**Who and why**
- A stage-equipment integrator is fitting out one school theatre. It needs a wheeled humanoid robot with two arms and a turning head, to perform beside pupils.
- Volume: one a year.

**On stage**
- Drives at 0.5 m/s in any direction, also sideways without turning away from the audience, and turns on the spot.
- Arms lift forward past level and sideways to at least 75°. The elbows bend. An arm swings 90° within 0.6 s.
- The head turns at least 45° each way.
- Each arm end carries a 50 g prop, held by two M3 screws 9 mm apart.
- Notices obstacles on all four sides. Takes cues by radio.
- The seats lie off the stage's axis, so the fitter must be able to aim the upper body 10° to either side. It then stays so for the season.

**Limits**
- 600 to 800 mm tall. The base stands on a stage lift 450 mm square. With arms down it passes a 550 mm gap.
- At most 6.5 kg. One adult lifts it without holding the arms.
- Level indoor floor with taped cables up to 3 mm high.
- One push cuts power to everything that moves. Releasing the button must not restart it.

**Fits the site**
- The theatre's 11.1 V, 2.2 Ah packs, 106 × 34 × 24 mm, with XT60 plugs: 45 minutes at 25 W average, changed without tools.
- A light costume frame on four M3 threads, 25 × 62 mm apart, behind the neck.
- Three 5 V outlets of 0.5 A near the hands, for the integrator's own effects.

**Cost and maker**
- Material and bought parts: 900 euros.
- The maker is a small sheet-cutting and model-making shop. There is no money for moulds or press tools, and one technician builds the whole robot.

---

**What the stage asks**

Three demands shape the robot: sidestepping, a tall figure on a small base, and arms quick enough for music. I start from an allowance of 4.9 kg. The pieces as sized add up to about 5.6 kg, so I use 5.6 kg for loads. Each rounded, 1.3 kg is wheels, 2.5 kg the rest of the base, and 1.9 kg sits above the waist.

**Sidestepping on a small square**

Two driven wheels with castors are cheapest, but they can't move sideways. Omni wheels can. Three of them save a motor, but on the same circle their support edge lies only 92 mm from the centre (185 × 0.5). Four wheels on the diagonals give 131 mm (185 / √2). The centre of mass is about 200 mm up: (1.3 × 50 + 2.5 × 70 + 1.9 × 480) / 5.7. Four wheels therefore tip at about 0.65 g, three at 0.46 g. I take four.

The wheels are bought, 100 mm across. The slowest heading is along a diagonal, where two wheels drive and two roll sideways. At 110 rpm that gives 11.5 rad/s × 0.05 m = 0.58 m/s. Accelerating at 1 m/s² takes 5.6 N, and I allow 5% of the weight, 2.7 N, for rolling. Two geared motors at their rated 0.3 N m push with 2 × 0.3 / 0.05 = 12 N.

Each wheel sits on a turned 6061 hub with two set screws. The gearbox bushes carry the 14 N per wheel, with the outer roller row 43 mm from the motor's face. Whether they bear that, or 27 N when a cable leaves two wheels carrying everything, isn't shown: the motor's maker must be asked for the side load allowed. An outboard bearing would need a frame around every wheel.

**A flat floor that stays flat**

The base is a 3 mm plywood plate. Alone it would sag between the wheels, so a pair of 3 mm plywood ribs runs along each diagonal, glued in by tenons. They are 24 mm high. Even the 11.9 mm left at the half laps is about 62 times as stiff as the plate for the same width ((11.9 / 3)³), so the pair's 6 mm match about 370 mm of plate. A welded frame would be stiffer, but costs more hours than laser cutting and glue.

Apart from the wheels, the lowest points are the noses of eight printed clips that hold the skirt. They end 7 mm above the floor and stand 2 mm outside the skirt, so they meet a wall before the panels do.

**A pipe for a backbone**

The upper body could stand on corner posts, but then it couldn't be aimed. A motor at the waist would need its own bearing, drive and supply for a setting made once a season. So the torso stands on one central pipe, turned by hand. Four M3 screws clamp its tray through arc slots, whose ends stop the turn at 15° each way and spare the cables inside the pipe.

The pipe is 48 × 1.8 mm PVC drain pipe, chosen for cost. A 0.5 g sideways jolt on 1.9 kg, acting 200 mm above the tray, gives about 1.9 N m. At the pin holes that is about 0.7 MPa, or 2 MPa at their edges, and PVC yields at about 45 MPa, so an aluminium tube isn't needed. The pipe's foot turns in the 48.6 mm square cell where the ribs cross, which helps the slim posts to hold the waist.

One adult lifts the robot by the two ends of the plywood shoulder shelf, through the arm openings. The base then hangs from the pipe. Its 3.8 kg, tripled for a jerk, is 112 N. On a 4 mm pin through two 1.8 mm walls that is 8 MPa. Pins and bolts take this load, with no reliance on friction or cement. The shelf bends most beside its lead ports, at about 12 MPa (half the 112 N × 43 mm on 75 × 4 mm); its plywood's grade and grain must be chosen for that.

**Seven servos and two props**

Each arm has shoulder pitch, shoulder roll and elbow, and a seventh servo turns the head. Standard hobby servos bring motor, gears and position sensing in one cheap case.

A straight, level arm loads its shoulder with about 0.28 N m of its own (0.16 kg at 50 mm, 0.12 kg at 170 mm) and 0.13 N m from the prop (0.05 × 9.81 × 0.261). Reaching 300°/s in 0.2 s adds about 0.2 N m. The sum of 0.6 N m calls for the stronger servo at the shoulder, rated 0.75 and 1.5 N m at peak. The elbow holds about 0.12 N m, so the plain servo, rated 0.27 N m, will do.

The arms hang on the servo horns with no second bearing. With an arm held out sideways, the pitch horn is bent by about 0.54 N m. A yoke with an outer bearing would stand in the way, since the raised arm then lies along the pitch axis. I left it out, so a loaded arm must not be parked out there. Lifting forward bends the roll horn as well, by the 0.6 N m that the pitch servo gives. But the arms have to lift props both ways, and a horn that gives way drops one beside a pupil: before release, the pitch and roll axes must each get a bearing between servo and shoulder bracket that takes this bending. At the pitch axis the servo's boss and the 32 mm horn fill the 8.5 mm between case and bracket, so the bearing has to go round the horn. At the roll axis the horn lies in front of the bracket, and the 4 mm between case and bracket hold the boss and the horn's nuts, so the bearing has to go round those. The 20 mm wide bracket has no seat for either. The bearings' sizes, all their seats and the room beside the sleeve at every arm angle are still to be worked out.

Shoulder brackets are 2 mm 5052 sheet, sleeves and forearms 1 mm. The forearm is made in two halves, because the servo must be screwed in before the shell closes.

**White faces without a mould**

A moulded or vacuum-formed body needs a mould for a single robot. Flat faces need none. The skirt is a pyramid, cut away at its lower corners for the wheels, that narrows to the waist, and the torso widens again to the shoulders. All eight panels are laser-cut from 1.5 mm ABS. The deck is 3 mm MDF. Its four threaded studs behind the neck take the costume frame.

**Power that one push takes away**

The pack holds 11.1 × 2.2 = 24.4 Wh, and the show needs 25 × 0.75 = 18.8 Wh. Wheels and servos have separate rails, each with a fuse, a relay and a transistor. A latching stop button at the back of the waist drops a self-holding relay, which cuts both rails. Only a separate start switch sets it again.

Seven stalled servos at 2 A and three outlets at 0.5 A draw 15.5 A, so I buy a 20 A regulator. The main harness runs up inside the pipe. The arm leads hang in loops inside the torso, so that they can pay out as the arms move. Four bought ultrasonic sensors look out just above the floor, one on each side, and a radio module, soldered to the controller board, takes the cues.

**Building it and getting back in**

The ribs are glued first, then come motors, wheels, boards and posts. The waist plate and the pipe with its tray follow. The deck is built on the bench with its servos and set on the pipe. Then come the skirt, torso panels, arms, head and pack.

Each skirt panel comes off with four screws and a pull at its hook-and-loop pad. Torso panels swing up on hinges, the side ones only with the arm raised. One screw at the nape frees the head. An elbow servo is harder to change, as two rivets must be drilled out first. The pack is strapped down behind the left skirt window and changes without tools.

**Against the brief**

- Speed: not shown. On the 8 V that the driver may leave, the 0.58 m/s falls to 0.52 m/s, and load takes more. If a loaded test gives under 0.5 m/s, a driver with less loss is needed.
- Sideways travel and turning on the spot: met by the four omni wheels.
- Arms: travel met, with 120° forward (past 90° asked) and 90° sideways (75°). Lifting a prop is missed: without the shoulder bearings it can't be held out safely, in front or to the side. A 90° swing takes 0.5 s (90 / 300 + 0.2) only if the servo keeps 300°/s under load. Its loaded speed must be had from its data, and the swing tested with the prop and the dampers.
- Head: met, 60° each way (45° asked).
- Aim: met, 15° each way (10° asked). Whether the clamp screws hold it for a season is to be tested.
- Size: met. It is 704 mm tall (600 to 800 asked), 404 mm square over the clips (450), and about 460 mm across the hanging arms at any aim (550).
- Mass: met on the estimate of 5.6 kg against 6.5 kg, though above my first allowance; to be weighed.
- Lifting: not shown yet. The shelf ends serve for it, but the hands must pass behind the hanging arms; the grip is to be tested.
- Floor: the body clears 3 mm tape by 4 mm. Whether the small rollers climb it sideways is to be tested.
- Obstacle sensing and radio cues: to be tested.
- Run time: met on capacity at 25 W, with 77% of the pack used; the show's real average is to be measured.
- Pack change: no tools needed; the reach down to the strap through the window is to be tested.
- Prop screws, costume threads and outlets: met, by holes 9 mm apart, studs at 25 × 62 mm and three 0.5 A leads.
- Stop: met by the circuit; to be tested before the first show. Lowering raised arms safely is missed: no joint has a brake, so they drop when power goes. Before release, each shoulder joint must get a damper that brakes only the way down, so that the arm sinks no faster than it is driven instead of falling on a pupil, and a drop test with the prop must show whether the elbows need one too. A level arm with its prop pulls with 0.41 N m (0.28 + 0.13), which the damper has to hold at no more than 300°/s. Which damper does so, and how it is coupled to axes that have no free shaft end, is still to be worked out.
- Cost: not costed; the parts must be priced against the 900 euros before release. Flat laser-cut sheet, drain pipe, hobby servos and the hand-set waist serve it.

The weak spots are the single-sided servo horns and the unsealed gearbox bushes that carry the wheels. The model below still lacks both the bearings for the shoulders' pitch and roll axes and the shoulder dampers.

design.py (build123d, millimetres) builds the pieces and their assembly, and ends with product, the parts list, where each made piece names the folder of its shop programs. Its other words: bodies: what moves as one, the first standing still; joins: how the copies of a body hold; joints: a tree, each at 0 in the pose drawn; stops: copies that meet at the end of a range; rolls: how it runs on the floor; cables: drawn only; order: each copy with the way it comes from, and how far; show: about six seconds of the product at work; along: threaded on before the wire is fixed; yearly: how many are made in a year; spec: the ratings, loads, sizes and flows of such a product; drives: what moves each axis; tools: tool points with their payload. Part 1 of 3:

FILE: design.py
"""Wheeled humanoid stage robot: four omni wheels, two three-axis servo arms, a turning head.

+x is the front, +y the robot's left. The upper body stands on a pipe that is swivelled by hand and locked by four screws.
"""
from collections import defaultdict
from functools import cache
from itertools import accumulate, pairwise
from math import atan2, cos, degrees, radians, sin, sqrt, tan

from build123d import *


SWIVEL = -9
PITCH = {-1: 27, 1: -5}
ROLL = {-1: 1, 1: 0}
ELBOW = {-1: 59, 1: 5}

# ---- Ranges, from the straight and hanging pose
SWIVEL_RANGE = (-15, 15)
PITCH_RANGE = (-45, 120)
ROLL_RANGE = (0, 90)
ELBOW_RANGE = (0, 100)
NECK_RANGE = (-60, 60)
PANEL_SWING = (193, 44, 200, 56)  # front, left, rear, right: until the hinge's screws meet, or a flank its shoulder bracket

# ---- Stock and fasteners
PANEL_T = 1.5
BRACKET_T, BRACKET_R = 2, 2
PAN_T, PAN_R = 1.5, 1.5
SHELL_T, SHELL_R = 1, 1.5
PCB_T = 1.6
PIPE_D, PIPE_WALL = 48, 1.8  # VU40 drain pipe
CLEAR, PRINTED_CLEAR = {2: 2.4, 3: 3.4, 4: 4.5}, 3.6
PAN_HEAD = {2: (4, 1.6), 3: (5.6, 2.4), 4: (8, 3.1)}  # ISO 7045: across, high
NUT = {2: (4, 1.6), 3: (5.5, 2.4), 4: (7, 3.2)}  # ISO 4032: across flats, high
LOCK_NUT_H = {2: 2.2, 3: 4, 4: 5}  # ISO 10511
WASHER = {2: (5, 2.2, 0.3), 3: (7, 3.2, 0.5)}  # ISO 7089: across, bore, thick
CLINCH_BODY, CLINCH_SHANK = (6.3, 1.5), (4.2, 0.9)  # self-clinching nut M3: across, high
INSERT_D, INSERT_L, INSERT_HOLE_L = 3, 4, 5.5  # heat-set insert M2
THREAD_PITCH = {2: 0.4, 3: 0.5, 4: 0.7}
STANDOFF_AF, SPACER_L, STANDOFF_THREAD = 5, 10, 10
PAD_SIZE, PAD_GAP = (55, 14, 1), 2  # hook or loop tape, and the two together

# ---- Skirt; a face is (distance from the centre, height) at its foot and at its head
SKIRT_FACE = ((200, 16), (65, 265))
WHEEL_ARCH = [(135, 0), (97, 36.5), (96, 78), (124.5, 107)]  # across the panel, up the panel
RIDGE_LAP = 1.8
SENSOR_WINDOW = (48, 48)
SIDE_WINDOW, SIDE_WINDOW_V = (138, 67), 132.5  # the left one
HEM_CLIP_U, HEM_SCREW_PITCH, HEM_SCREW_V = 76, 17, 5
STOP_D, STOP_L, STOP_TAG, STOP_WINDOW = 16, 35, 3.5, 26  # stop switch
STOP_ALONG, REAR_PAD_ALONG, REAR_FLANGE_L = 16, 39, 48  # down the waist plate's rear flange

# ---- Base plate and what stands on it
BASE_HALF, BASE_TOP, BASE_T = 197, 16, 3
WHEEL_BAY_R, WHEEL_BAY_W = 170, 116
BASE_HOLE_R, BASE_HOLE_U, BASE_HOLE_D = 150, 38, 34  # lightening holes, between the ribs' arms
RIB_T, RIB_GAP, RIB_PLAY = 3, 48.6, 0.2  # a pair of ribs along each diagonal
RIB_CREST, RIB_END = (60, 24), (168, 12)  # from the middle, height
RIB_TENONS, RIB_TENON_L = (-145, -70, 70, 145), 24
CLIP_W, CLIP_NOTCH, CLIP_PROUD, CLIP_DROP, CLIP_H = 28, 10, 5, 9, 9
CLIP_BACK, CLIP_FOOT, CLIP_FOOT_T, CLIP_BOLT = 12, 23, 3, 18
POST_D, POST_AT, POST_THREAD = 6, 45, 9
SHELF_SIZE, SHELF_T, SHELF_RISE, SHELF_LEGS = (252, 136), 3, 60, (236, 120)
SHELF_PORT_Y, SHELF_PORT = 46, (60, 24)  # for the leads
DRIVER_R, DRIVER_SIZE, DRIVER_HOLES = 112, 43, (37, 37)
DRIVER_MOTOR, DRIVER_SUPPLY, DRIVER_LOGIC = (17.5, -5), (-6.5, -17.5), (8.5, -18)  # its terminals
REGULATOR_X, REGULATOR_SIZE, REGULATOR_HOLES, REGULATOR_TERMINAL = -88, (60, 52), (52, 44), 25
PACK_Y, PACK_SIZE, STRAP_W, STRAP_T = 112, (106, 34, 24), 20, 1.5

# ---- Wheel and its drive
WHEEL_D, WHEEL_W, WHEEL_R, WHEEL_BORE = 100, 35, 177, 26
ROLLERS, ROLLER_D, ROLLER_L, ROLLER_PIN = 9, 19, 19, 3
ROLLER_ROWS = ((8, 0), (27, 20))  # along the axle, phase
WHEEL_PCD, WHEEL_NUT_SEAT = 47.5, 5
HUB_FLANGE_D, HUB_FLANGE_T, HUB_BOSS_D, HUB_L = 57, 2.5, 16, 9
HUB_WINDOW_R, HUB_WINDOW_D = 20.5, 12
HUB_PILOT_D, HUB_PILOT_L, HUB_CHAMFER, HUB_SET_Z = 25.8, 5, 0.5, -5.5
MOTOR_R, MOTOR_OFFSET, MOTOR_PCD, MOTOR_BOSS = 161, 7, 31, (12, 6)  # 37 mm gearmotor
MOTOR_STACK = ((37, 24), (33, 23), (30, 14))  # gearbox, motor, encoder: diameter, length
SHAFT_D, SHAFT_L, SHAFT_FLAT, SHAFT_IN = 6, 21, 0.5, 8
MOTOR_BRACKET_W, MOTOR_BRACKET_TOP, MOTOR_BRACKET_FOOT = 44, 15, 34
MOTOR_BOLTS = [(x, y) for x in (-12, -26) for y in (-15, 15)]

# ---- Range sensors, HC-SR04
SENSOR_R, SENSOR_Z, SENSOR_PCB, CAN_D, CAN_L, CAN_PITCH = 178, 44, (45, 20), 16, 12, 26
SENSOR_BOARD, SENSOR_BOARD_HOLES = (40, 26), [(-15, -8.5), (15, -8.5)]
SENSOR_PINS_Y, SENSOR_SOCKET_Y = -2, 5.5
PIN_PITCH, PIN_D, PIN_HOLE, BOARD_HOLE = 2.54, 0.7, 1, 3.2

# ---- Switch upright, in the right window
UPRIGHT_Y, UPRIGHT_W, UPRIGHT_TOP, UPRIGHT_T = -126, 122, 159, 4
ANGLE_L, ANGLE_LEG, ANGLE_HOLE, ANGLE_PITCH = 80, 22, 14, 64
SWITCH_AT, SWITCH_BOARD, SWITCH_HOLES, SWITCH_RISE = (-7, 141), (76, 32), (66, 19), 20
TOGGLES = [(-25 + 15 * k, -3) for k in range(4)]
SWITCH_SOCKETS = [(-22.5 + 15 * k, 9.5) for k in range(4)]
LAMP_AT, SWITCH_LEAD_AT, SWITCH_LEAD_HOLE = (28, -3), (0, 3.3), 10
SWITCH_PLUG_WAY, BLOCK_SOCKET_AT = (26, 8), (-21, 3.3)  # under the lead's hole, for its plug
POWER_AT, POWER_BOARD, POWER_HOLES, POWER_WINDOW = (10, 84), (90, 80), (82, 72), (72, 72)
BLOCK_AT, BLOCK_SIZE, BLOCK_STUD = (-50, 71), (26.5, 17.5, 46), 2.5  # PP3
BLOCK_CLIP_Z, BLOCK_CLIP_H, BLOCK_CLIP_T, BLOCK_GAP, BLOCK_SCREWS = 86, 20, 0.6, 3.5, 10

CONTROLLER_X, CONTROLLER_BOARD, CONTROLLER_HOLES = 89, (100, 70), (92, 62)
CONTROLLER_SOCKETS = {
    "servos": (0, 28), "logic": (-26, 28), "rear driver": (27, 28), "front driver": (0, -28),
    "range 0": (17.5, -28), "range 1": (33, -28), "range 2": (-17.5, -28), "range 3": (-33, -28),
    "encoder 0": (44, -9), "encoder 1": (44, 9), "encoder 2": (-44, 9), "encoder 3": (-44, -9)}
RADIO_AT, RADIO_SIZE, RADIO_FOOT = (-24, -14), (16, 37), 2.5
POWER_SOCKETS = {
    "battery": (-30, -14), "front driver": (-27, 28), "rear driver": (-18, 28), "regulator": (4, 28),
    "stop": (25, -30), "switches": (30, -3), "logic": (26, 29)}
SERVO_BOARD_X, SERVO_BOARD, SERVO_BOARD_HOLES = 60, (84, 48), (76, 40)
SERVO_HEADERS = [(-27 + 6 * k, 17) for k in range(10)]
SERVO_SOCKETS = {"signals": (-24, -18), "supply": (36, -1)}

PH_H, XH_H, XT_H, HEADER_H, TERMINAL_H = 6, 7, 10, 8.5, 10  # how high the sockets stand
STRAND, WIRE, SENSOR_WIRE, POWER_WIRE, CORD, PACK_WIRE, SERVO_WIRE, TRUNK = 1.2, 1.5, 2, 2, 2.5, 3, 3.5, 4  # diameters
PACK_PLUG_AT, PACK_PLUG_TURN, PACK_PLUG_SIZE = (45, 122, 124), 21, (16, 8, 12)  # XT60, just inside the left window
TIE_Z, TIE_W, TIE_T, TIE_HEAD = 415, 3.6, 1, 5
BUNDLE_AT, BUNDLE_D, SLACK_Z = (17, 25), 12, 350  # the arms' leads under the tie, and the foot of their loops

# ---- Waist and spine
WAIST_TOP, TRAY_Z, FLANGE_W, FLANGE_L, PAD_ALONG = 258, 280, 56, 22, 13
PIPE_FIT = PIPE_D + 0.4
PIPE_WAY, SPINE_LIFT = PIPE_D + 2, 1  # the plates' holes, and the gap under the spine's foot
SOCKET_OD, SOCKET_H, SOCKET_PLATE, SOCKET_PLATE_T, SOCKET_BOLT_PITCH = 55, 18, 62, 4, 52  # the pipe flanges
SOCKET_PIN_D, SOCKET_PIN_BORE, SOCKET_PIN_Z = 4, 2.4, 11  # ISO 8752 spring pin
PILLAR_D, PILLAR_R, SWIVEL_SLOT = 8, 46, 3.6
SPINE_PORT = 16
SPINE_PORTS = ((130, 0), (130, 180), (400, 180), (435, 0))  # height, direction

# ---- Torso
CHEST_FACE = ((64, 267), (105, 530))
FLANK_FACE = ((72, 267), (138, 530))
BACK_FACE = ((64, 267), (139, 530))
CORNER_GAP = 3.5
PANEL_FOOT, BACK_FOOT = 1, 4  # how far the panels stop short, to swing over the skirt's corners at any swivel
ARM_WINDOW = ((-30, 38), (-45, 53))  # from x to x: upper step, lower step
ARM_WINDOW_Z = (489, 440)
BACK_WINDOW_RIM, BACK_WINDOW_Z = 25, (340, 505)
HINGE_L, HINGE_LEAF, HINGE_T, HINGE_KNUCKLE, HINGE_HOLE, HINGE_PITCH = 32, 14, 0.8, 4, 9.5, 22
CHEST_HINGES, FLANK_HINGES = (-104, 104), (-102, 58)
DECK_X, DECK_HALF_W, DECK_TOP, DECK_T = (-132, 98), 135, 539, 3
DECK_PORTS, DECK_PORT_D = [(5, -64), (5, 64)], 32
NECK_HOLE = 36  # under the neck plug
DECK_STUDS, DECK_STUD_L, DECK_STUD_END = [(x, y) for x in (-103, -78) for y in (-31, 31)], 18, 5
DECK_SPARE_SCREWS, DECK_SPARE_HOLE = [(66, -64), (-46, -45), (-25, -45)], (66, 64)  # for props and costume
SHOULDER_SHELF_X, SHOULDER_SHELF_W, SHOULDER_SHELF_T, SHOULDER_RISE = (-45, 86), 186, 4, 50
SHOULDER_LEGS = [(x, y) for x in (-35, 46) for y in (-85, 85)]
SHOULDER_PORT, SHOULDER_PORT_AT, SHOULDER_SHELF_CORNER = (56, 32), (5, 58), 32
NECK_PLATE_T, NECK_LEGS = 3, [(x, y) for x in (-42, 64) for y in (-24, 24)]

# ---- Standard servo: origin on the output axis, level with the top of the ears
SERVO_X, SERVO_W, SERVO_Z = (-30, 10), 20, (-31, 8.5)
EAR_L, EAR_W, EAR_T = 7, 18, 2.5
EAR_HOLES = [(x, y) for x in (-34, 14) for y in (-5, 5)]  # 48 x 10
SERVO_BOSS_D, SERVO_BOSS_TOP, SERVO_LEAD_Z, SERVO_NUB = 13, 10.5, -26.5, (1.5, 3.6, 3)
SPLINE_D, SPLINE_ROOT, SPLINE_TEETH, SPLINE_Z = 6, 5.5, 25, (11, 14.5)  # 25T
HORN_D, HORN_TOP, HORN_HUB, HORN_SEAT, HORN_SCREW_R, HORN_HOLE = 32, 17, 9, 16, 10, 9.4

# ---- Arms
SHOULDER_AT = (17, 196, 516)
PITCH_MOUNT_W, PITCH_MOUNT_DROP, PITCH_MOUNT_FLANGE = 60, 15, 37
PITCH_MOUNT_HOLES = [(x, y) for x in (-20, 20) for y in (-30, -16)]
BRACKET_W, BRACKET_REACH, BRACKET_END, BRACKET_CORNER = 20, 39, 13.5, 2
UPPER_ARM = 127
SLEEVE_DEPTH, SLEEVE_W, SLEEVE_TOP, SLEEVE_FRONT_END, SLEEVE_END = 43, 56, 40, 109, 142
SLEEVE_CHEEK_FRONT, SLEEVE_TAB_W, SEAM = {-1: 17.5, 1: 11}, 19, 0.5
SLEEVE_TABS = (-29.5, 0)  # tops of the front and rear tab; the rear one stops short of the upper ear, for the tumbler
SLEEVE_KEY_W, SLEEVE_KEY_H, SLEEVE_KEY_PLAY = 28, 5, 0.15  # the rear tab's shoulders over and under the cheeks
CHEEK_X, CHEEK_Z, CHEEK_T, CHEEK_BOLTS, CHEEK_SCREW_L = (-29, 33), (-34, -14), 6, (-23, 27), 40
FOREARM_X, FOREARM_W, FOREARM_Z = (-38, 24), 53, (-134, -30)
FOREARM_HOLES, FOREARM_SEAM = [(-17, -94), (-17, -103)], 2
FOREARM_LAP, FOREARM_RIVETS, RIVET_D, RIVET_HEAD = 14, [(15.5, -48), (15.5, -108)], 3, (5.25, 1.8)  # two halves with a riveted lap
ELBOW_SCREW_L, HEAD_SPACER = 25, (4.5, 5)  # the screws' heads stand off the forearm on slim spacers: across, long
EAR_SPACER, SPACER_BORE = (6, SPACER_L), 3.2
ELBOW_SPACER_D = 6  # tapped at both ends, from the elbow servo's ear to the inner wall
GUARD_X, GUARD_SIZE, GUARD_WALL = -6, (24, 3, 5), 1  # where the leads leave the sleeve
SPARE_PLUG = (9.8, 5.7, 7.5)  # JST XH, three ways

# ---- Neck and head
NECK_X, NECK_TOP = 10, 606
NECK_SEAT_D, NECK_SEAT_L = 44.8, 11.5  # bored, since VU40 pipe (JIS K 6741) is 43.4 to 44.6 inside
PLUG_RIM_D, PLUG_RIM_T, PLUG_L, PLUG_D, PLUG_BORE = 51, 1.5, 12, NECK_SEAT_D - 0.2, 9
PLUG_FLOOR, PLUG_RECESS, NECK_SCREW_Z = 3, 28, 7
HEAD_DEPTH, CHIN_W, CROWN_W, CHIN_Z, CROWN_Z = 72, 88, 156, 576, 701
HEAD_PLATE_T, LID_PROUD = 3, 1
HEAD_RIB_Z = 600
VISOR_Z, VISOR_PROUD, VISOR_T = (642, 673), 1.5, 2

# ---- Sizes that follow
AXLE_Z = WHEEL_D / 2
ROLLER_R = (WHEEL_D - ROLLER_D) / 2
SHELF_Z = BASE_TOP + SHELF_RISE
POST_L = WAIST_TOP - PAN_T - BASE_TOP
DECK_Z = DECK_TOP - DECK_T
SHOULDER_SHELF_Z = DECK_Z - SHOULDER_RISE - SHOULDER_SHELF_T
SPINE_Z = BASE_TOP + SPINE_LIFT
SPINE_L = SHOULDER_SHELF_Z - SPINE_Z
SPINE_PINS = (TRAY_Z + PAN_T + SOCKET_PIN_Z, SHOULDER_SHELF_Z - SOCKET_PIN_Z)
PILLAR_L = TRAY_Z - WAIST_TOP
RIB_Y = (RIB_GAP + RIB_T) / 2
NECK_PLATE_Z = DECK_Z - SPACER_L - NECK_PLATE_T
PLUG_Z = NECK_PLATE_Z + HORN_TOP
NECK_L = NECK_TOP - PLUG_Z - PLUG_RIM_T
HEAD_FACE = ((CHIN_W / 2, CHIN_Z), (CROWN_W / 2, CROWN_Z))
POSTS = [(i * POST_AT, j * POST_AT) for i in (-1, 1) for j in (-1, 1)]
PILLARS = [(PILLAR_R, 0), (0, PILLAR_R), (-PILLAR_R, 0), (0, -PILLAR_R)]
SOCKET_HOLES = [(i * SOCKET_BOLT_PITCH / 2, j * SOCKET_BOLT_PITCH / 2) for i in (-1, 1) for j in (-1, 1)]
SERVO_MID = sum(SERVO_X) / 2
PITCH_EAR = BRACKET_REACH + HORN_TOP  # from the roll axis in to the pitch servo's ears
PITCH_MOUNT_Y = SHOULDER_AT[1] - PITCH_EAR - EAR_T
ROLL_EAR = SLEEVE_DEPTH / 2 - SHELL_T - SPACER_L
ELBOW_EAR = SLEEVE_W / 2 - SPLINE_Z[1]
FOREARM_SHIFT = ELBOW_EAR + SPACER_L + SHELL_T - FOREARM_W / 2
ELBOW_SPACER_L = FOREARM_W - 2 * SHELL_T - SPACER_L - EAR_T
NECK_EAR_HOLES = [EAR_HOLES[0], EAR_HOLES[-1]]
FAR_EAR = [hole for hole in EAR_HOLES if hole[0] < 0]
HORN_SCREWS = [(HORN_SCREW_R * cos(radians(a)), HORN_SCREW_R * sin(radians(a))) for a in (30, 150, 210, 330)]
ELBOW_SCREWS = [(0, -HORN_SCREW_R), (0, HORN_SCREW_R)]
WHEEL_BOLTS = [(WHEEL_PCD / 2 * cos(radians(a)), WHEEL_PCD / 2 * sin(radians(a))) for a in (0, 120, 240)]
MOTOR_SCREWS = [(MOTOR_PCD / 2 * cos(radians(a)), MOTOR_PCD / 2 * sin(radians(a)) - MOTOR_OFFSET) for a in range(0, 360, 60)]
TORSO_SIDES = [(CHEST_FACE, CHEST_HINGES), (FLANK_FACE, [-x for x in FLANK_HINGES]), (BACK_FACE, CHEST_HINGES), (FLANK_FACE, FLANK_HINGES)]
UP = (Align.CENTER, Align.CENTER, Align.MIN)
DOWN = (Align.CENTER, Align.CENTER, Align.MAX)


# ======================================================================= Geometry helpers
def corners(size, x=0, y=0):
    return [(x + i * size[0] / 2, y + j * size[1] / 2) for i in (-1, 1) for j in (-1, 1)]


def frame(origin, x, z):
    return Location(Plane(origin, x_dir=x, z_dir=z))


def lean(face):
    """How far a sloping face leans out from upright, in radians."""
    (r0, z0), (r1, z1) = face
    return atan2(r1 - r0, z1 - z0)


def up_slope(face, z):
    return (z - face[0][1]) / cos(lean(face))


def reach(face, z, depth=0):
    """Distance from the centre, at height z, of the plane that lies depth behind the face."""
    return face[0][0] + (z - face[0][1]) * tan(lean(face)) - depth / cos(lean(face))


def on_face(face):
    """At the middle of the foot of a face that looks to +x: x across, y up the slope, z outward."""
    return frame((face[0][0], 0, face[0][1]), (0, 1, 0), (cos(lean(face)), 0, -sin(lean(face))))


def side(k):
    """0 front, 1 left, 2 rear, 3 right."""
    return Rot(0, 0, 90 * k)


def diagonal(k):
    """0 front left, 1 rear left, 2 rear right, 3 front right."""
    return Rot(0, 0, 45 + 90 * k)


def hinge_axis(face):
    """Distance from the centre and height of the pin of a hinge between the deck and that panel."""
    z = DECK_Z - HINGE_KNUCKLE / 2
    return reach(face, z, PANEL_T + HINGE_KNUCKLE / 2), z


def hinge_v(face):
    """The hinge pin's place up the panel."""
    r, z = hinge_axis(face)
    return (r - face[0][0]) * sin(lean(face)) + (z - face[0][1]) * cos(lean(face))


def hinge_holes(hinges):
    return [u + s * HINGE_PITCH / 2 for u in hinges for s in (-1, 1)]


def flange_root(face, z):
    """Where the outside of a flange that carries a panel's pad meets the level z."""
    return reach(face, z, PANEL_T + PAD_GAP)


def on_flange(face, z, along):
    """On the outside of that flange, so far up the slope from its corner; in the frame of the face."""
    depth = PANEL_T + PAD_GAP
    return Pos(0, up_slope(face, z) - depth * tan(lean(face)) + along, -depth)


STOP_SEAT = on_flange(SKIRT_FACE, WAIST_TOP, -STOP_ALONG)


def bent_section(outside, t, r):
    """Section of a sheet that turns left at each corner of its outside line."""
    points = [Vector(p) for p in outside]
    lefts = [Vector(a.Y - b.Y, b.X - a.X).normalized() for a, b in pairwise(points)]
    inside = [p + (m + n) * (t / (1 + m.dot(n))) for p, m, n in zip(points, [lefts[0], *lefts], [*lefts, lefts[-1]])]
    with BuildSketch() as section:
        Polygon(*points, *reversed(inside), align=None)
        for line, radius in ((points, r + t), (inside, r)):
            fillet([section.vertices().sort_by_distance(corner)[0] for corner in line[1:-1]], radius)
    return section.sketch


def circles(places, d):
    with BuildSketch() as sketch:
        with Locations(*places):
            Circle(d / 2)
    return sketch.sketch


def hexagon(across_flats):
    with BuildSketch() as sketch:
        RegularPolygon(across_flats / 2, 6, major_radius=False)
    return sketch.sketch


def servo_window():
    """Lets the case and its lead through; the origin is the middle of the case."""
    length = SERVO_X[1] - SERVO_X[0] + 0.6
    with BuildSketch() as sketch:
        Rectangle(length, SERVO_W + 0.6)
        Rectangle(length + 2 * SERVO_NUB[0], SERVO_NUB[1] + 0.4)
    return sketch.sketch


def horn_seat(screws):
    with BuildSketch() as sketch:
        Circle(HORN_HOLE / 2)
        add(circles(screws, CLEAR[2]))
    return sketch.sketch


def spline_section():
    radii = [SPLINE_D / 2, SPLINE_ROOT / 2] * SPLINE_TEETH
    with BuildSketch() as sketch:
        Polygon(*[Vector(r, 0).rotate(Axis.Z, 180 * k / SPLINE_TEETH) for k, r in enumerate(radii)], align=None)
    return sketch.sketch


# ======================================================================= Base
@cache
def make_base_plate():
    with BuildPart() as plate:
        with BuildSketch():
            Rectangle(2 * BASE_HALF, 2 * BASE_HALF)
            with PolarLocations(WHEEL_BAY_R, 4, 45):
                Rectangle(BASE_HALF, WHEEL_BAY_W, align=(Align.MIN, Align.CENTER), mode=Mode.SUBTRACT)
            with PolarLocations(0, 2, 45, 180), Locations(*[(x, s * RIB_Y) for x in RIB_TENONS for s in (-1, 1)]):
                Rectangle(RIB_TENON_L + RIB_PLAY, RIB_T + RIB_PLAY, mode=Mode.SUBTRACT)
            with PolarLocations(0, 4):
                with Locations((BASE_HALF, -HEM_CLIP_U), (BASE_HALF, HEM_CLIP_U)):
                    Rectangle(2 * CLIP_NOTCH, CLIP_W + 0.6, mode=Mode.SUBTRACT)
                with Locations(*[(BASE_HALF - CLIP_BOLT, u) for u in (-HEM_CLIP_U, HEM_CLIP_U)],
                               *[(SENSOR_R + y, x) for x, y in SENSOR_BOARD_HOLES]):
                    Circle(CLEAR[3] / 2, mode=Mode.SUBTRACT)
            with PolarLocations(BASE_HOLE_R, 4), Locations((0, -BASE_HOLE_U), (0, BASE_HOLE_U)):
                Circle(BASE_HOLE_D / 2, mode=Mode.SUBTRACT)
            with PolarLocations(MOTOR_R, 4, 45), Locations(*MOTOR_BOLTS):
                Circle(CLEAR[3] / 2, mode=Mode.SUBTRACT)
            with Locations(*POSTS, *corners(SHELF_LEGS), *corners(DRIVER_HOLES, DRIVER_R), *corners(DRIVER_HOLES, -DRIVER_R),
                           *[(s * ANGLE_PITCH / 2, UPRIGHT_Y + UPRIGHT_T + ANGLE_HOLE) for s in (-1, 1)]):
                Circle(CLEAR[3] / 2, mode=Mode.SUBTRACT)
            with Locations(*[(0, PACK_Y + s * (PACK_SIZE[1] / 2 + 2)) for s in (-1, 1)]):
                SlotOverall(STRAP_W + 8, 5, mode=Mode.SUBTRACT)
        extrude(amount=BASE_T)
    return plate.part


def base_rib(lap_z):
    """Runs from wheel to wheel, tenoned and glued into the base plate; its two half laps are centred on the height lap_z."""
    half = [(RIB_END[0], 0), RIB_END, RIB_CREST]
    with BuildPart() as rib:
        with BuildSketch():
            Polygon(*half, *[(-x, z) for x, z in reversed(half)], align=None)
            with Locations(*[(x, -BASE_T / 2) for x in RIB_TENONS]):
                Rectangle(RIB_TENON_L, BASE_T)
            with Locations((-RIB_Y, lap_z), (RIB_Y, lap_z)):
                Rectangle(RIB_T + RIB_PLAY, RIB_CREST[1] + RIB_PLAY, mode=Mode.SUBTRACT)
        extrude(amount=RIB_T)
    return rib.part


@cache
def make_lower_rib():
    return base_rib(RIB_CREST[1])


@cache
def make_upper_rib():
    return base_rib(0)


@cache
def make_motor_bracket():
    """Origin on the axle, in the motor's face; x points outward."""
    floor = BASE_TOP - AXLE_Z
    with BuildPart() as bracket:
        with BuildSketch(Plane.XZ):
            add(bent_section([(-MOTOR_BRACKET_FOOT, floor), (BRACKET_T, floor), (BRACKET_T, MOTOR_BRACKET_TOP)], BRACKET_T, BRACKET_R))
        extrude(amount=MOTOR_BRACKET_W / 2, both=True)
        fillet(bracket.edges().filter_by(Axis.X).group_by(Axis.Z)[-1], 6)
        with BuildSketch(Plane.YZ):
            Circle(MOTOR_BOSS[0] / 2 + 0.15)
            add(circles(MOTOR_SCREWS, CLEAR[3]))
        extrude(amount=BRACKET_T, mode=Mode.SUBTRACT)
        with BuildSketch(Plane.XY.offset(floor)):
            add(circles(MOTOR_BOLTS, CLEAR[3]))
        extrude(amount=BRACKET_T, mode=Mode.SUBTRACT)
    return bracket.part


@cache
def make_wheel_hub():
    """z = 0 is the face that the wheel lies on. The boss is just long enough for its set screws, so that the shaft reaches into the wheel."""
    with BuildPart() as hub:
        with BuildSketch(Plane.XZ) as section:
            Polygon((SHAFT_D / 2, -HUB_L), (HUB_BOSS_D / 2, -HUB_L), (HUB_BOSS_D / 2, -HUB_FLANGE_T), (HUB_FLANGE_D / 2, -HUB_FLANGE_T),
                    (HUB_FLANGE_D / 2, 0), (HUB_PILOT_D / 2, 0), (HUB_PILOT_D / 2, HUB_PILOT_L), (SHAFT_D / 2, HUB_PILOT_L), align=None)
            ends = section.vertices().group_by(Axis.Y)
            chamfer([*ends[0], ends[-1].sort_by(Axis.X)[-1], *section.vertices().group_by(Axis.X)[-1]], HUB_CHAMFER)
        revolve(axis=Axis.Z)
        with Locations(*WHEEL_BOLTS):
            Hole(CLEAR[4] / 2)
        with PolarLocations(HUB_WINDOW_R, 3, 60):
            Hole(HUB_WINDOW_D / 2)
        with Locations((0, 0, HUB_SET_Z)), Locations(Rot(-90, 0, 0), Rot(0, -90, 0)):
            Cylinder(4 / 2, HUB_BOSS_D, align=UP, mode=Mode.SUBTRACT)  # M4 set screws
    return hub.part


@cache
def make_hem_clip():
    """Origin at the top edge of the base plate; its nose is a bumper under the hem."""
    def slope(z):
        return reach(SKIRT_FACE, BASE_TOP + z, PANEL_T) - BASE_HALF, z

    with BuildPart() as clip:
        with BuildSketch(Plane.XZ):
            Polygon((-CLIP_FOOT, 0), (-CLIP_NOTCH + 0.3, 0), (-CLIP_NOTCH + 0.3, -CLIP_DROP), (CLIP_PROUD, -CLIP_DROP), (CLIP_PROUD, -PANEL_T),
                    slope(-PANEL_T), slope(CLIP_H), (-CLIP_BACK, CLIP_H), (-CLIP_BACK, CLIP_FOOT_T), (-CLIP_FOOT, CLIP_FOOT_T), align=None)
        extrude(amount=CLIP_W / 2, both=True)
        with Locations((-CLIP_BOLT, 0, CLIP_FOOT_T)):
            Hole(CLEAR[3] / 2)
        with Locations(*HEM_INSERTS):
            Cylinder(INSERT_D / 2, INSERT_HOLE_L, align=DOWN, mode=Mode.SUBTRACT)
    return clip.part


HEM_INSERTS = [Pos(-BASE_HALF, 0, -BASE_TOP) * on_face(SKIRT_FACE) * Pos(s * HEM_SCREW_PITCH / 2, HEM_SCREW_V, -PANEL_T) for s in (-1, 1)]


def skirt_outline(lap):
    """A skirt panel with its two half wheel arches, sensor window and hem holes; lap shortens it at the ridges."""
    (hem, _), (waist, top) = SKIRT_FACE
    length, arch_top = up_slope(SKIRT_FACE, top), WHEEL_ARCH[-1][1]
    ridge = hem + (waist - hem) * arch_top / length
    half = [*WHEEL_ARCH, (ridge - lap, arch_top), (waist - lap, length)]
    with BuildSketch() as outline:
        Polygon(*half, *[(-u, v) for u, v in reversed(half)], align=None)
        Rectangle(*SENSOR_WINDOW, align=(Align.CENTER, Align.MIN), mode=Mode.SUBTRACT)
        add(circles([(u, HEM_SCREW_V) for u in HEM_SCREWS], CLEAR[2]), mode=Mode.SUBTRACT)
    return outline.sketch


HEM_SCREWS = [s * HEM_CLIP_U + e * HEM_SCREW_PITCH / 2 for s in (-1, 1) for e in (-1, 1)]


@cache
def make_skirt_front():
    with BuildPart() as panel:
        with BuildSketch():
            add(skirt_outline(0))
        extrude(amount=PANEL_T)
    return panel.part


@cache
def make_skirt_rear():
    with BuildPart() as panel:
        with BuildSketch():
            add(skirt_outline(0))
            with Locations((0, STOP_SEAT.position.Y)):
                Circle(STOP_WINDOW / 2, mode=Mode.SUBTRACT)
        extrude(amount=PANEL_T)
    return panel.part


@cache
def make_skirt_side():
    """The right one's window gives the way to the switches, the left one's to the pack."""
    with BuildPart() as panel:
        with BuildSketch():
            add(skirt_outline(RIDGE_LAP))
            with Locations((0, SIDE_WINDOW_V)):
                Rectangle(*SIDE_WINDOW, mode=Mode.SUBTRACT)
        extrude(amount=PANEL_T)
    return panel.part


def tapped_bar(d, length):
    with BuildPart() as bar:
        Cylinder(d / 2, length, align=UP)
        with Locations((0, 0, length), Rot(180, 0, 0)):
            Cylinder(3 / 2, POST_THREAD, align=DOWN, mode=Mode.SUBTRACT)  # M3
            Cylinder(2.5 / 2, POST_THREAD + 2, align=DOWN, mode=Mode.SUBTRACT)
    return bar.part


@cache
def make_post():
    return tapped_bar(POST_D, POST_L)


@cache
def make_shelf():
    """Carries controller and regulator, and braces the posts."""
    with BuildPart() as shelf:
        with BuildSketch():
            RectangleRounded(*SHELF_SIZE, 6)
            Circle(PIPE_WAY / 2, mode=Mode.SUBTRACT)
            add(circles(POSTS, POST_D + 0.5), mode=Mode.SUBTRACT)
            add(circles(corners(SHELF_LEGS), CLEAR[3]), mode=Mode.SUBTRACT)
            for x, holes in ((CONTROLLER_X, CONTROLLER_HOLES), (REGULATOR_X, REGULATOR_HOLES)):
                add(circles(corners(holes[::-1], x), CLEAR[3]), mode=Mode.SUBTRACT)
                with Locations((x, 0)):
                    RectangleRounded(holes[1] - 12, holes[0] - 12, 6, mode=Mode.SUBTRACT)
            with Locations((0, -SHELF_PORT_Y), (0, SHELF_PORT_Y)):
                SlotOverall(*SHELF_PORT, mode=Mode.SUBTRACT)
        extrude(amount=SHELF_T)
    return shelf.part


@cache
def make_switch_upright():
    """Origin at the middle of its foot."""
    def at(x, z):
        return x, z - BASE_TOP

    with BuildPart() as upright:
        with BuildSketch():
            Rectangle(UPRIGHT_W, UPRIGHT_TOP - BASE_TOP, align=(Align.CENTER, Align.MIN))
            with Locations(at(*POWER_AT)):
                RectangleRounded(*POWER_WINDOW, 2, mode=Mode.SUBTRACT)
            with Locations(at(SWITCH_AT[0] + SWITCH_LEAD_AT[0], SWITCH_AT[1] + SWITCH_LEAD_AT[1])):
                Circle(SWITCH_LEAD_HOLE / 2, mode=Mode.SUBTRACT)
                with Locations((0, 1 - (SWITCH_LEAD_HOLE + SWITCH_PLUG_WAY[1]) / 2)):
                    RectangleRounded(*SWITCH_PLUG_WAY, 1, mode=Mode.SUBTRACT)
            with Locations(*corners(POWER_HOLES, *at(*POWER_AT)), *corners(SWITCH_HOLES, *at(*SWITCH_AT)),
                           *[at(BLOCK_AT[0], BLOCK_CLIP_Z + s * BLOCK_SCREWS / 2) for s in (-1, 1)],
                           *[(s * ANGLE_PITCH / 2, ANGLE_HOLE) for s in (-1, 1)]):
                Circle(CLEAR[3] / 2, mode=Mode.SUBTRACT)
        extrude(amount=UPRIGHT_T)
    return upright.part


@cache
def make_upright_angle():
    with BuildPart() as angle:
        with BuildSketch(Plane.YZ):
            add(bent_section([(0, ANGLE_LEG), (0, 0), (ANGLE_LEG, 0)], BRACKET_T, BRACKET_R))
        extrude(amount=ANGLE_L / 2, both=True)
        for plane in (Plane.XY, Plane.XZ):
            with BuildSketch(plane):
                add(circles([(s * ANGLE_PITCH / 2, ANGLE_HOLE) for s in (-1, 1)], CLINCH_SHANK[0]))
            extrude(amount=BRACKET_T, both=True, mode=Mode.SUBTRACT)
    return angle.part


def bare_board(size, holes, pins=()):
    with BuildPart() as board:
        with BuildSketch():
            RectangleRounded(*size, 1)
            add(circles(holes, BOARD_HOLE), mode=Mode.SUBTRACT)
            if pins:
                add(circles(pins, PIN_HOLE), mode=Mode.SUBTRACT)
        extrude(amount=PCB_T)
    return board.part


SENSOR_PINS = [((k - 1.5) * PIN_PITCH, SENSOR_PINS_Y) for k in range(4)]
TOGGLE_PINS = [(0, k * PIN_PITCH) for k in (1, 0, -1)]
RADIO_PINS = [((k - 2.5) * PIN_PITCH, 0) for k in range(6)]


@cache
def make_sensor_board():
    return bare_board(SENSOR_BOARD, SENSOR_BOARD_HOLES, SENSOR_PINS)


@cache
def make_switch_board():
    return bare_board(SWITCH_BOARD, corners(SWITCH_HOLES), [(x + u, y + v) for x, y in TOGGLES for u, v in TOGGLE_PINS])


@cache
def make_power_board():
    return bare_board(POWER_BOARD, corners(POWER_HOLES))


@cache
def make_controller_board():
    return bare_board(CONTROLLER_BOARD, corners(CONTROLLER_HOLES), [(RADIO_AT[0] + x, RADIO_AT[1] + y) for x, y in RADIO_PINS])


@cache
def make_servo_board():
    return bare_board(SERVO_BOARD, corners(SERVO_BOARD_HOLES))


# ======================================================================= Waist and torso
def flanged_pan(faces, lengths, z, way):
    """A plate with a flange for each of four panels; z = 0 is its outside, and the flanges go up (way 1) or down (-1)."""
    roots = [flange_root(face, z) for face in faces]
    tips = [(root + way * length * sin(lean(face)), way * length * cos(lean(face))) for root, face, length in zip(roots, faces, lengths)]
    with BuildPart() as pan:
        for plane, a, b in ((Plane.XZ, 0, 2), (Plane.YZ, 1, 3)):
            with BuildSketch(plane):
                add(bent_section([(-tips[b][0], tips[b][1]), (-roots[b], 0), (roots[a], 0), tips[a]][::way], PAN_T, PAN_R))
            extrude(amount=FLANGE_W / 2, both=True)
    return pan.part


@cache
def make_waist_plate():
    """Stands on the posts and holds the tops of the skirt panels; its rear flange takes the blow on the stop button."""
    pan = flanged_pan([SKIRT_FACE] * 4, (FLANGE_L, FLANGE_L, REAR_FLANGE_L, FLANGE_L), WAIST_TOP, -1)
    with BuildPart() as plate:
        add(pan)
        with BuildSketch():
            RectangleRounded(2 * POST_AT + 2 * POST_D, 2 * POST_AT + 2 * POST_D, POST_D)
        extrude(amount=-PAN_T)
        with BuildSketch():
            Circle(PIPE_WAY / 2)
            add(circles(POSTS + PILLARS, CLEAR[3]))
        extrude(amount=-PAN_T, mode=Mode.SUBTRACT)
        with Locations(Pos(0, 0, -WAIST_TOP) * side(2) * on_face(SKIRT_FACE) * STOP_SEAT):
            Cylinder(STOP_D / 2 + 0.15, 4 * PAN_T, mode=Mode.SUBTRACT)
    return plate.part


@cache
def make_waist_pillar():
    return tapped_bar(PILLAR_D, PILLAR_L)


@cache
def make_torso_tray():
    """Lies on the waist pillars and holds the feet of the torso panels. The lock screws go through its slots, whose ends stop the swivel."""
    pan = flanged_pan([face for face, _ in TORSO_SIDES], [FLANGE_L] * 4, TRAY_Z, 1)
    slot = SWIVEL_RANGE[1] - degrees((SWIVEL_SLOT - 3) / 2 / PILLAR_R)
    with BuildPart() as tray:
        add(pan)
        with BuildSketch():
            RectangleRounded(SOCKET_PLATE + 10, SOCKET_PLATE + 10, 4)
        extrude(amount=PAN_T)
        with BuildSketch():
            Circle(PIPE_WAY / 2)
            add(circles(SOCKET_HOLES, CLEAR[3]))
            with PolarLocations(0, len(PILLARS)):
                SlotArc(Edge.make_circle(PILLAR_R, start_angle=-slot, end_angle=slot), SWIVEL_SLOT)
        extrude(amount=PAN_T, mode=Mode.SUBTRACT)
    return tray.part


@cache
def make_pipe_flange():
    """A socket that is cemented on the spine; a pin through both places it, clocks it and carries the robot when it is lifted."""
    with BuildPart() as flange:
        with BuildSketch():
            RectangleRounded(SOCKET_PLATE, SOCKET_PLATE, 5)
            add(circles(SOCKET_HOLES, PRINTED_CLEAR), mode=Mode.SUBTRACT)
        extrude(amount=SOCKET_PLATE_T)
        Cylinder(SOCKET_OD / 2, SOCKET_H, align=UP)
        fillet(flange.edges().filter_by(GeomType.CIRCLE).filter_by(lambda e: abs(e.radius - SOCKET_OD / 2) < 0.01).sort_by(Axis.Z)[0], 2)
        Hole(PIPE_FIT / 2)
        chamfer(flange.edges().filter_by(GeomType.CIRCLE).filter_by(lambda e: abs(e.radius - PIPE_FIT / 2) < 0.01), 0.6)
        with BuildSketch(Plane.XZ), Locations((0, SOCKET_PIN_Z)):
            Circle(SOCKET_PIN_D / 2)
        extrude(amount=SOCKET_OD / 2, both=True, mode=Mode.SUBTRACT)
    return flange.part


SPINE_HOLES = [Rot(0, 0, a) * frame((PIPE_D / 2, 0, z - SPINE_Z), (0, 1, 0), (1, 0, 0)) for z, a in SPINE_PORTS]


@cache
def make_spine():
    """Carries the upper body; its foot turns between the base's ribs, and the harness runs inside it."""
    with BuildPart() as spine:
        with BuildSketch():
            Circle(PIPE_D / 2)
            Circle(PIPE_D / 2 - PIPE_WALL, mode=Mode.SUBTRACT)
        extrude(amount=SPINE_L)
        with Locations(*SPINE_HOLES):
            Cylinder(SPINE_PORT / 2, PIPE_D / 4, align=DOWN, mode=Mode.SUBTRACT)
        with BuildSketch(Plane.XZ):
            add(circles([(0, z - SPINE_Z) for z in SPINE_PINS], SOCKET_PIN_D))
        extrude(amount=PIPE_D / 2, both=True, mode=Mode.SUBTRACT)
    return spine.part


def torso_outline(face, left, right, gap, hinges, foot=PANEL_FOOT):
    """A torso panel between the faces on its two sides, with the holes for its hinges."""
    length = up_slope(face, face[1][1])
    with BuildSketch() as outline:
        Polygon((gap - left[0][0], 0), (right[0][0] - gap, 0), (right[1][0] - gap, length), (gap - left[1][0], length), align=None)
        Rectangle(2 * DECK_HALF_W, 2 * foot, mode=Mode.SUBTRACT)
        add(circles([(u, hinge_v(face) - HINGE_HOLE) for u in hinge_holes(hinges)], CLEAR[3]), mode=Mode.SUBTRACT)
    return outline.sketch


@cache
def make_chest_panel():
    with BuildPart() as panel:
        with BuildSketch():
            add(torso_outline(CHEST_FACE, FLANK_FACE, FLANK_FACE, 0, CHEST_HINGES))
        extrude(amount=PANEL_T)
    return panel.part


@cache
def make_back_panel():
    """A frame round the service opening."""
    half = [(reach(FLANK_FACE, z) - BACK_WINDOW_RIM, up_slope(BACK_FACE, z)) for z in BACK_WINDOW_Z]
    with BuildPart() as panel:
        with BuildSketch():
            add(torso_outline(BACK_FACE, FLANK_FACE, FLANK_FACE, 0, CHEST_HINGES, BACK_FOOT))
            Polygon(*half, *[(-u, v) for u, v in reversed(half)], align=None, mode=Mode.SUBTRACT)
        extrude(amount=PANEL_T)
    return panel.part


@cache
def make_flank_panel():
    """Drawn as the right one; the left one is turned over."""
    levels = [up_slope(FLANK_FACE, z) for z in (DECK_TOP, *ARM_WINDOW_Z)]
    with BuildPart() as panel:
        with BuildSketch():
            add(torso_outline(FLANK_FACE, BACK_FACE, CHEST_FACE, CORNER_GAP, FLANK_HINGES))
            for (x0, x1), (high, low) in zip(ARM_WINDOW, pairwise(levels)):
                with Locations((x0, low)):
                    Rectangle(x1 - x0, high - low, align=Align.MIN, mode=Mode.SUBTRACT)
        extrude(amount=PANEL_T)
    return panel.part


DECK_HINGE_HOLES = [[tuple(Vector(hinge_axis(face)[0] - HINGE_HOLE, u).rotate(Axis.Z, 90 * k))[:2] for u in hinge_holes(hinges)]
                    for k, (face, hinges) in enumerate(TORSO_SIDES)]


@cache
def make_deck():
    mounts = [(SHOULDER_AT[0] + SERVO_MID + x, s * (PITCH_MOUNT_Y + y)) for x, y in PITCH_MOUNT_HOLES for s in (-1, 1)]
    with BuildPart() as deck:
        with BuildSketch():
            with Locations((sum(DECK_X) / 2, 0)):
                Rectangle(DECK_X[1] - DECK_X[0], 2 * DECK_HALF_W)
            add(circles([(NECK_X, 0)], NECK_HOLE), mode=Mode.SUBTRACT)
            add(circles(DECK_PORTS, DECK_PORT_D), mode=Mode.SUBTRACT)
            add(circles([*sum(DECK_HINGE_HOLES, []), *mounts, *SHOULDER_LEGS, *NECK_LEGS, *DECK_STUDS], CLEAR[3]), mode=Mode.SUBTRACT)
            add(circles([*DECK_SPARE_SCREWS, DECK_SPARE_HOLE], CLEAR[3]), mode=Mode.SUBTRACT)
        extrude(amount=DECK_T)
    return deck.part


@cache
def make_shoulder_shelf():
    """The robot is carried by its two ends, which the fingers reach through the arm windows."""
    with BuildPart() as shelf:
        with BuildSketch() as outline:
            with Locations((sum(SHOULDER_SHELF_X) / 2, 0)):
                Rectangle(SHOULDER_SHELF_X[1] - SHOULDER_SHELF_X[0], SHOULDER_SHELF_W)
            chamfer(outline.vertices().group_by(Axis.X)[-1], SHOULDER_SHELF_CORNER)
            fillet(outline.vertices(), 6)
            with Locations(*[(SHOULDER_PORT_AT[0], s * SHOULDER_PORT_AT[1]) for s in (-1, 1)]):
                RectangleRounded(*SHOULDER_PORT, 6, mode=Mode.SUBTRACT)
            add(circles(SHOULDER_LEGS + SOCKET_HOLES + corners(SERVO_BOARD_HOLES[::-1], SERVO_BOARD_X), CLEAR[3]), mode=Mode.SUBTRACT)
        extrude(amount=SHOULDER_SHELF_T)
    return shelf.part


@cache
def make_neck_plate():
    """Hangs the neck servo under the deck."""
    (x0, y0), (x1, y1) = NECK_LEGS[0], NECK_LEGS[-1]
    with BuildPart() as plate:
        with BuildSketch():
            with Locations(((x0 + x1) / 2, 0)):
                RectangleRounded(x1 - x0 + 12, y1 - y0 + 12, 6)
            with Locations((NECK_X + SERVO_MID, 0)):
                add(servo_window(), mode=Mode.SUBTRACT)
            add(circles(NECK_LEGS + [(NECK_X + x, y) for x, y in NECK_EAR_HOLES], CLEAR[3]), mode=Mode.SUBTRACT)
        extrude(amount=NECK_PLATE_T)
    return plate.part


# ======================================================================= Arms
PITCH_EAR_HOLES = [(x - SERVO_MID, z) for x, z in EAR_HOLES]


@cache
def make_pitch_mount():
    """Origin in the middle of the servo's window, under its ears; y points outward."""
    top = DECK_Z - SHOULDER_AT[2]
    with BuildPart() as mount:
        with BuildSketch(Plane.YZ):
            add(bent_section([(0, -PITCH_MOUNT_DROP), (0, top), (-PITCH_MOUNT_FLANGE, top)], BRACKET_T, BRACKET_R))
        extrude(amount=PITCH_MOUNT_W / 2, both=True)
        fillet(mount.edges().filter_by(Axis.Y).group_by(Axis.Z)[0], 3)
        with BuildSketch(Plane.XZ):
            add(servo_window())
            add(circles(PITCH_EAR_HOLES, CLEAR[3]))
        extrude(amount=BRACKET_T, mode=Mode.SUBTRACT)
        with BuildSketch(Plane.XY.offset(top)):
            add(circles(PITCH_MOUNT_HOLES, CLINCH_SHANK[0]))
        extrude(amount=-BRACKET_T, mode=Mode.SUBTRACT)
    return mount.part


@cache
def make_shoulder_bracket():
    """Joins the pitch horn to the roll horn; the origin is where their axes cross."""
    front = ROLL_EAR + SPLINE_Z[1]
    with BuildPart() as bracket:
        with BuildSketch():
            add(bent_section([(-BRACKET_END, -BRACKET_REACH), (front, -BRACKET_REACH), (front, BRACKET_END)], BRACKET_T, BRACKET_R))
        extrude(amount=BRACKET_W / 2, both=True)
        fillet(bracket.edges().filter_by(Axis.Y).group_by(Axis.X)[0] + bracket.edges().filter_by(Axis.X).group_by(Axis.Y)[-1], BRACKET_CORNER)
        with BuildSketch(Plane.XZ.offset(BRACKET_REACH), Plane.YZ.offset(front)):
            add(horn_seat(HORN_SCREWS))
        extrude(amount=-BRACKET_T, mode=Mode.SUBTRACT)
    return bracket.part

@cache
def make_sleeve():
    """The upper arm; origin on the roll axis. Both cheeks have a horn seat, so that it serves either side.

    The front tab is screwed to the servo's ear and the rear tab is keyed to the servo cheeks: the pair carries the arm's moment as pull and push.
    """
    half, wide = SLEEVE_DEPTH / 2, SLEEVE_W / 2
    with BuildPart() as sleeve:
        with BuildSketch(Plane.XY.offset(-SLEEVE_TOP)):
            add(bent_section([(-half, -wide), (half, -wide), (half, wide), (-half, wide), (-half, SHELL_T + SEAM - wide)], SHELL_T, SHELL_R))
        extrude(amount=SLEEVE_TOP - SLEEVE_END)
        for s, front in SLEEVE_CHEEK_FRONT.items():
            with Locations((front, s * wide / 2, -SLEEVE_FRONT_END)):
                Box(half, wide, SLEEVE_END, align=(Align.MIN, Align.CENTER, Align.MAX), mode=Mode.SUBTRACT)
        for s, top in zip((1, -1), SLEEVE_TABS):
            with Locations((s * (half - SHELL_T / 2), 0, -SLEEVE_TOP)):
                Box(SHELL_T, SLEEVE_TAB_W, SLEEVE_TOP + top, align=UP)
        under, over = CHEEK_Z[0] - SLEEVE_KEY_PLAY, CHEEK_Z[1] + SLEEVE_KEY_PLAY
        for foot, height in ((-SLEEVE_TOP, SLEEVE_TOP + under), (over, SLEEVE_KEY_H)):
            with Locations((SHELL_T / 2 - half, 0, foot)):
                Box(SHELL_T, SLEEVE_KEY_W, height, align=UP)
        with BuildSketch(Plane.YZ.offset(half)):
            add(circles([(y, x) for x, y in FAR_EAR], CLEAR[3]))
        extrude(amount=-SHELL_T, mode=Mode.SUBTRACT)
        with BuildSketch(Plane.XZ), Locations((0, -UPPER_ARM)):
            add(horn_seat(ELBOW_SCREWS))
        extrude(amount=SLEEVE_W / 2, both=True, mode=Mode.SUBTRACT)
    return sleeve.part


@cache
def make_servo_cheek():
    with BuildPart() as cheek:
        with BuildSketch():
            with Locations((sum(CHEEK_X) / 2, 0)):
                Rectangle(CHEEK_X[1] - CHEEK_X[0], CHEEK_Z[1] - CHEEK_Z[0])
            add(circles([(x, 0) for x in CHEEK_BOLTS], CLEAR[3]), mode=Mode.SUBTRACT)
        extrude(amount=CHEEK_T)
    return cheek.part


def forearm_half(outside):
    """Origin on the elbow axis."""
    with BuildPart() as half:
        with BuildSketch(Plane.XY.offset(FOREARM_Z[0])):
            add(bent_section(outside, SHELL_T, SHELL_R))
        extrude(amount=FOREARM_Z[1] - FOREARM_Z[0])
        with BuildSketch(Plane.XZ):
            add(circles([(y, x) for x, y in FAR_EAR] + FOREARM_HOLES, CLEAR[3]))
        extrude(amount=FOREARM_W / 2, both=True, mode=Mode.SUBTRACT)
        with BuildSketch(Plane.XZ):
            add(circles(FOREARM_RIVETS, RIVET_D + 0.1))
        extrude(amount=-FOREARM_W / 2, mode=Mode.SUBTRACT)
    return half.part


@cache
def make_forearm_front():
    """Right wall, front, and the lap for the rivets."""
    (rear, front), half = FOREARM_X, FOREARM_W / 2
    return forearm_half([(rear, -half), (front, -half), (front, half - SHELL_T), (front - FOREARM_LAP, half - SHELL_T)])


@cache
def make_forearm_back():
    """Left wall and rear; the seam at the rear right corner stays open."""
    (rear, front), half = FOREARM_X, FOREARM_W / 2
    return forearm_half([(front - SHELL_T - SHELL_R, half), (rear, half), (rear, -half + SHELL_T + FOREARM_SEAM)])


@cache
def make_elbow_spacer():
    return tapped_bar(ELBOW_SPACER_D, ELBOW_SPACER_L)


# ======================================================================= Neck and head
def at_nape(r, z=NECK_SCREW_Z):
    """On the axis of the screw that holds the neck on its plug."""
    return frame((-r, 0, z), (0, 1, 0), (-1, 0, 0))


@cache
def make_neck_plug():
    with BuildPart() as plug:
        Cylinder(PLUG_RIM_D / 2, PLUG_RIM_T, align=UP)
        Cylinder(PLUG_D / 2, PLUG_L, align=UP)
        chamfer(plug.edges().sort_by(Axis.Z)[-1], HUB_CHAMFER)
        with Locations((0, 0, PLUG_L)):
            CounterBoreHole(PLUG_BORE / 2, PLUG_RECESS / 2, PLUG_L - PLUG_FLOOR)
        with Locations(*HORN_SCREWS):
            Hole(CLEAR[2] / 2)
        with Locations(at_nape(PLUG_D / 2)):
            Cylinder(INSERT_D / 2, INSERT_HOLE_L, align=DOWN, mode=Mode.SUBTRACT)
    return plug.part


@cache
def make_neck():
    with BuildPart() as neck:
        with BuildSketch():
            Circle(PIPE_D / 2)
            Circle(PIPE_D / 2 - PIPE_WALL, mode=Mode.SUBTRACT)
        extrude(amount=NECK_L)
        Cylinder(NECK_SEAT_D / 2, NECK_SEAT_L, align=UP, mode=Mode.SUBTRACT)
        with Locations(at_nape(PIPE_D / 2, NECK_SCREW_Z - PLUG_RIM_T)):
            Cylinder(CLEAR[2] / 2, 2 * PIPE_WALL, align=DOWN, mode=Mode.SUBTRACT)
    return neck.part


def head_band(z0, z1, proud, t):
    """A piece of the head's outline between two heights."""
    a, b = reach(HEAD_FACE, z0) + proud, reach(HEAD_FACE, z1) + proud
    with BuildPart() as band:
        with BuildSketch():
            Polygon((-a, 0), (a, 0), (b, z1 - z0), (-b, z1 - z0), align=None)
        extrude(amount=t)
    return band.part


@cache
def make_head_face():
    return head_band(CHIN_Z, CROWN_Z, 0, PANEL_T)


@cache
def make_visor():
    return head_band(*VISOR_Z, VISOR_PROUD, VISOR_T)


@cache
def make_head_side():
    length = up_slope(HEAD_FACE, CROWN_Z) - PANEL_T * tan(lean(HEAD_FACE))
    with BuildPart() as wall:
        with BuildSketch():
            Rectangle(HEAD_DEPTH - 2 * PANEL_T, length, align=(Align.CENTER, Align.MIN))
        extrude(amount=PANEL_T)
    return wall.part


def head_bulkhead(z, t):
    with BuildPart() as bulkhead:
        with BuildSketch():
            Rectangle(HEAD_DEPTH - 2 * PANEL_T, 2 * reach(HEAD_FACE, z, PANEL_T))
            Circle(PIPE_FIT / 2, mode=Mode.SUBTRACT)
        extrude(amount=t)
    return bulkhead.part


@cache
def make_head_floor():
    return head_bulkhead(CHIN_Z, HEAD_PLATE_T)


@cache
def make_head_rib():
    return head_bulkhead(HEAD_RIB_Z, PANEL_T)


@cache
def make_head_lid():
    with BuildPart() as lid:
        with BuildSketch():
            Rectangle(HEAD_DEPTH + 2 * LID_PROUD, CROWN_W + 2 * LID_PROUD)
        extrude(amount=HEAD_PLATE_T)
    return lid.part


# ======================================================================= Bought parts
def roller_places(z, phase):
    """The rollers of one row; each one's z is its pin."""
    return [Rot(0, 0, phase + 360 * k / ROLLERS) * Pos(ROLLER_R, 0, z) * Rot(90, 0, 0) for k in range(ROLLERS)]


@cache
def make_omni_wheel():
    """Two moulded discs with their roller pins; z = 0 is the inner face."""
    pocket_r, disc_t = ROLLER_R - ROLLER_D / 2 - 0.7, 2 * ROLLER_ROWS[0][0]
    with BuildPart() as wheel:
        Cylinder(pocket_r - 0.5, WHEEL_W, align=UP)
        for z, phase in ROLLER_ROWS:
            with BuildPart(mode=Mode.PRIVATE) as disc:
                with Locations((0, 0, z)):
                    Cylinder(WHEEL_D / 2 - 2, disc_t)
                chamfer(disc.edges().filter_by(GeomType.CIRCLE), 4)
                with Locations((0, 0, z)), PolarLocations(pocket_r, ROLLERS, phase):
                    Box(2 * ROLLER_D, ROLLER_L + 0.8, disc_t, align=(Align.MIN, Align.CENTER, Align.CENTER), mode=Mode.SUBTRACT)
                with Locations(*roller_places(z, phase)):
                    Cylinder(ROLLER_PIN / 2, ROLLER_L + 2)
            add(disc.part)
        Hole(WHEEL_BORE / 2)
        with Locations(*WHEEL_BOLTS):
            Hole(CLEAR[4] / 2)
        with BuildSketch(Plane.XY.offset(WHEEL_W)):
            for phase in (0, 60, 90):
                with PolarLocations(WHEEL_PCD / 2, 3, phase):
                    add(hexagon(NUT[4][0] + 0.2), rotation=30)
        extrude(amount=-WHEEL_NUT_SEAT, mode=Mode.SUBTRACT)
        with Locations((0, 0, WHEEL_W)), PolarLocations(WHEEL_PCD / 2, 3, 30):  # the wheel's own three screws
            Cylinder(3.5, 3, align=DOWN, mode=Mode.SUBTRACT)
            with Locations((0, 0, -3)):
                Cylinder(2.7, 2.2, align=UP)
    return wheel.part


@cache
def make_roller():
    end = sqrt((WHEEL_D / 2) ** 2 - (ROLLER_L / 2) ** 2) - ROLLER_R
    bore = ROLLER_PIN / 2 + 0.05
    with BuildPart() as roller:
        with BuildSketch(Plane.XZ):
            with BuildLine():
                Polyline((end, ROLLER_L / 2), (bore, ROLLER_L / 2), (bore, -ROLLER_L / 2), (end, -ROLLER_L / 2))
                ThreePointArc((end, -ROLLER_L / 2), (ROLLER_D / 2, 0), (end, ROLLER_L / 2))
            make_face()
        revolve(axis=Axis.Z)
    return roller.part


@cache
def make_gearmotor():
    """Origin on the shaft, in the mounting face."""
    with BuildPart() as motor:
        z = 0
        for d, length in MOTOR_STACK:
            with Locations((0, -MOTOR_OFFSET, z)):
                Cylinder(d / 2, length, align=DOWN)
            z -= length
        Cylinder(MOTOR_BOSS[0] / 2, MOTOR_BOSS[1], align=UP)
        with Locations((0, 0, -SHAFT_IN)):
            Cylinder(SHAFT_D / 2 + 0.02, SHAFT_L, align=UP, mode=Mode.SUBTRACT)
        with Locations(*MOTOR_SCREWS):
            Cylinder(3 / 2, 6, align=DOWN, mode=Mode.SUBTRACT)  # M3
    return motor.part


@cache
def make_gearmotor_shaft():
    with BuildPart() as shaft:
        with Locations((0, 0, -SHAFT_IN)):
            Cylinder(SHAFT_D / 2 - 0.01, SHAFT_IN + SHAFT_L, align=UP)
        chamfer(shaft.edges().sort_by(Axis.Z)[-1], 0.4)
        with Locations((0, SHAFT_D / 2 - SHAFT_FLAT, MOTOR_BOSS[1] + 2)):
            Box(SHAFT_D, SHAFT_D, SHAFT_L, align=(Align.CENTER, Align.MIN, Align.MIN), mode=Mode.SUBTRACT)
    return shaft.part
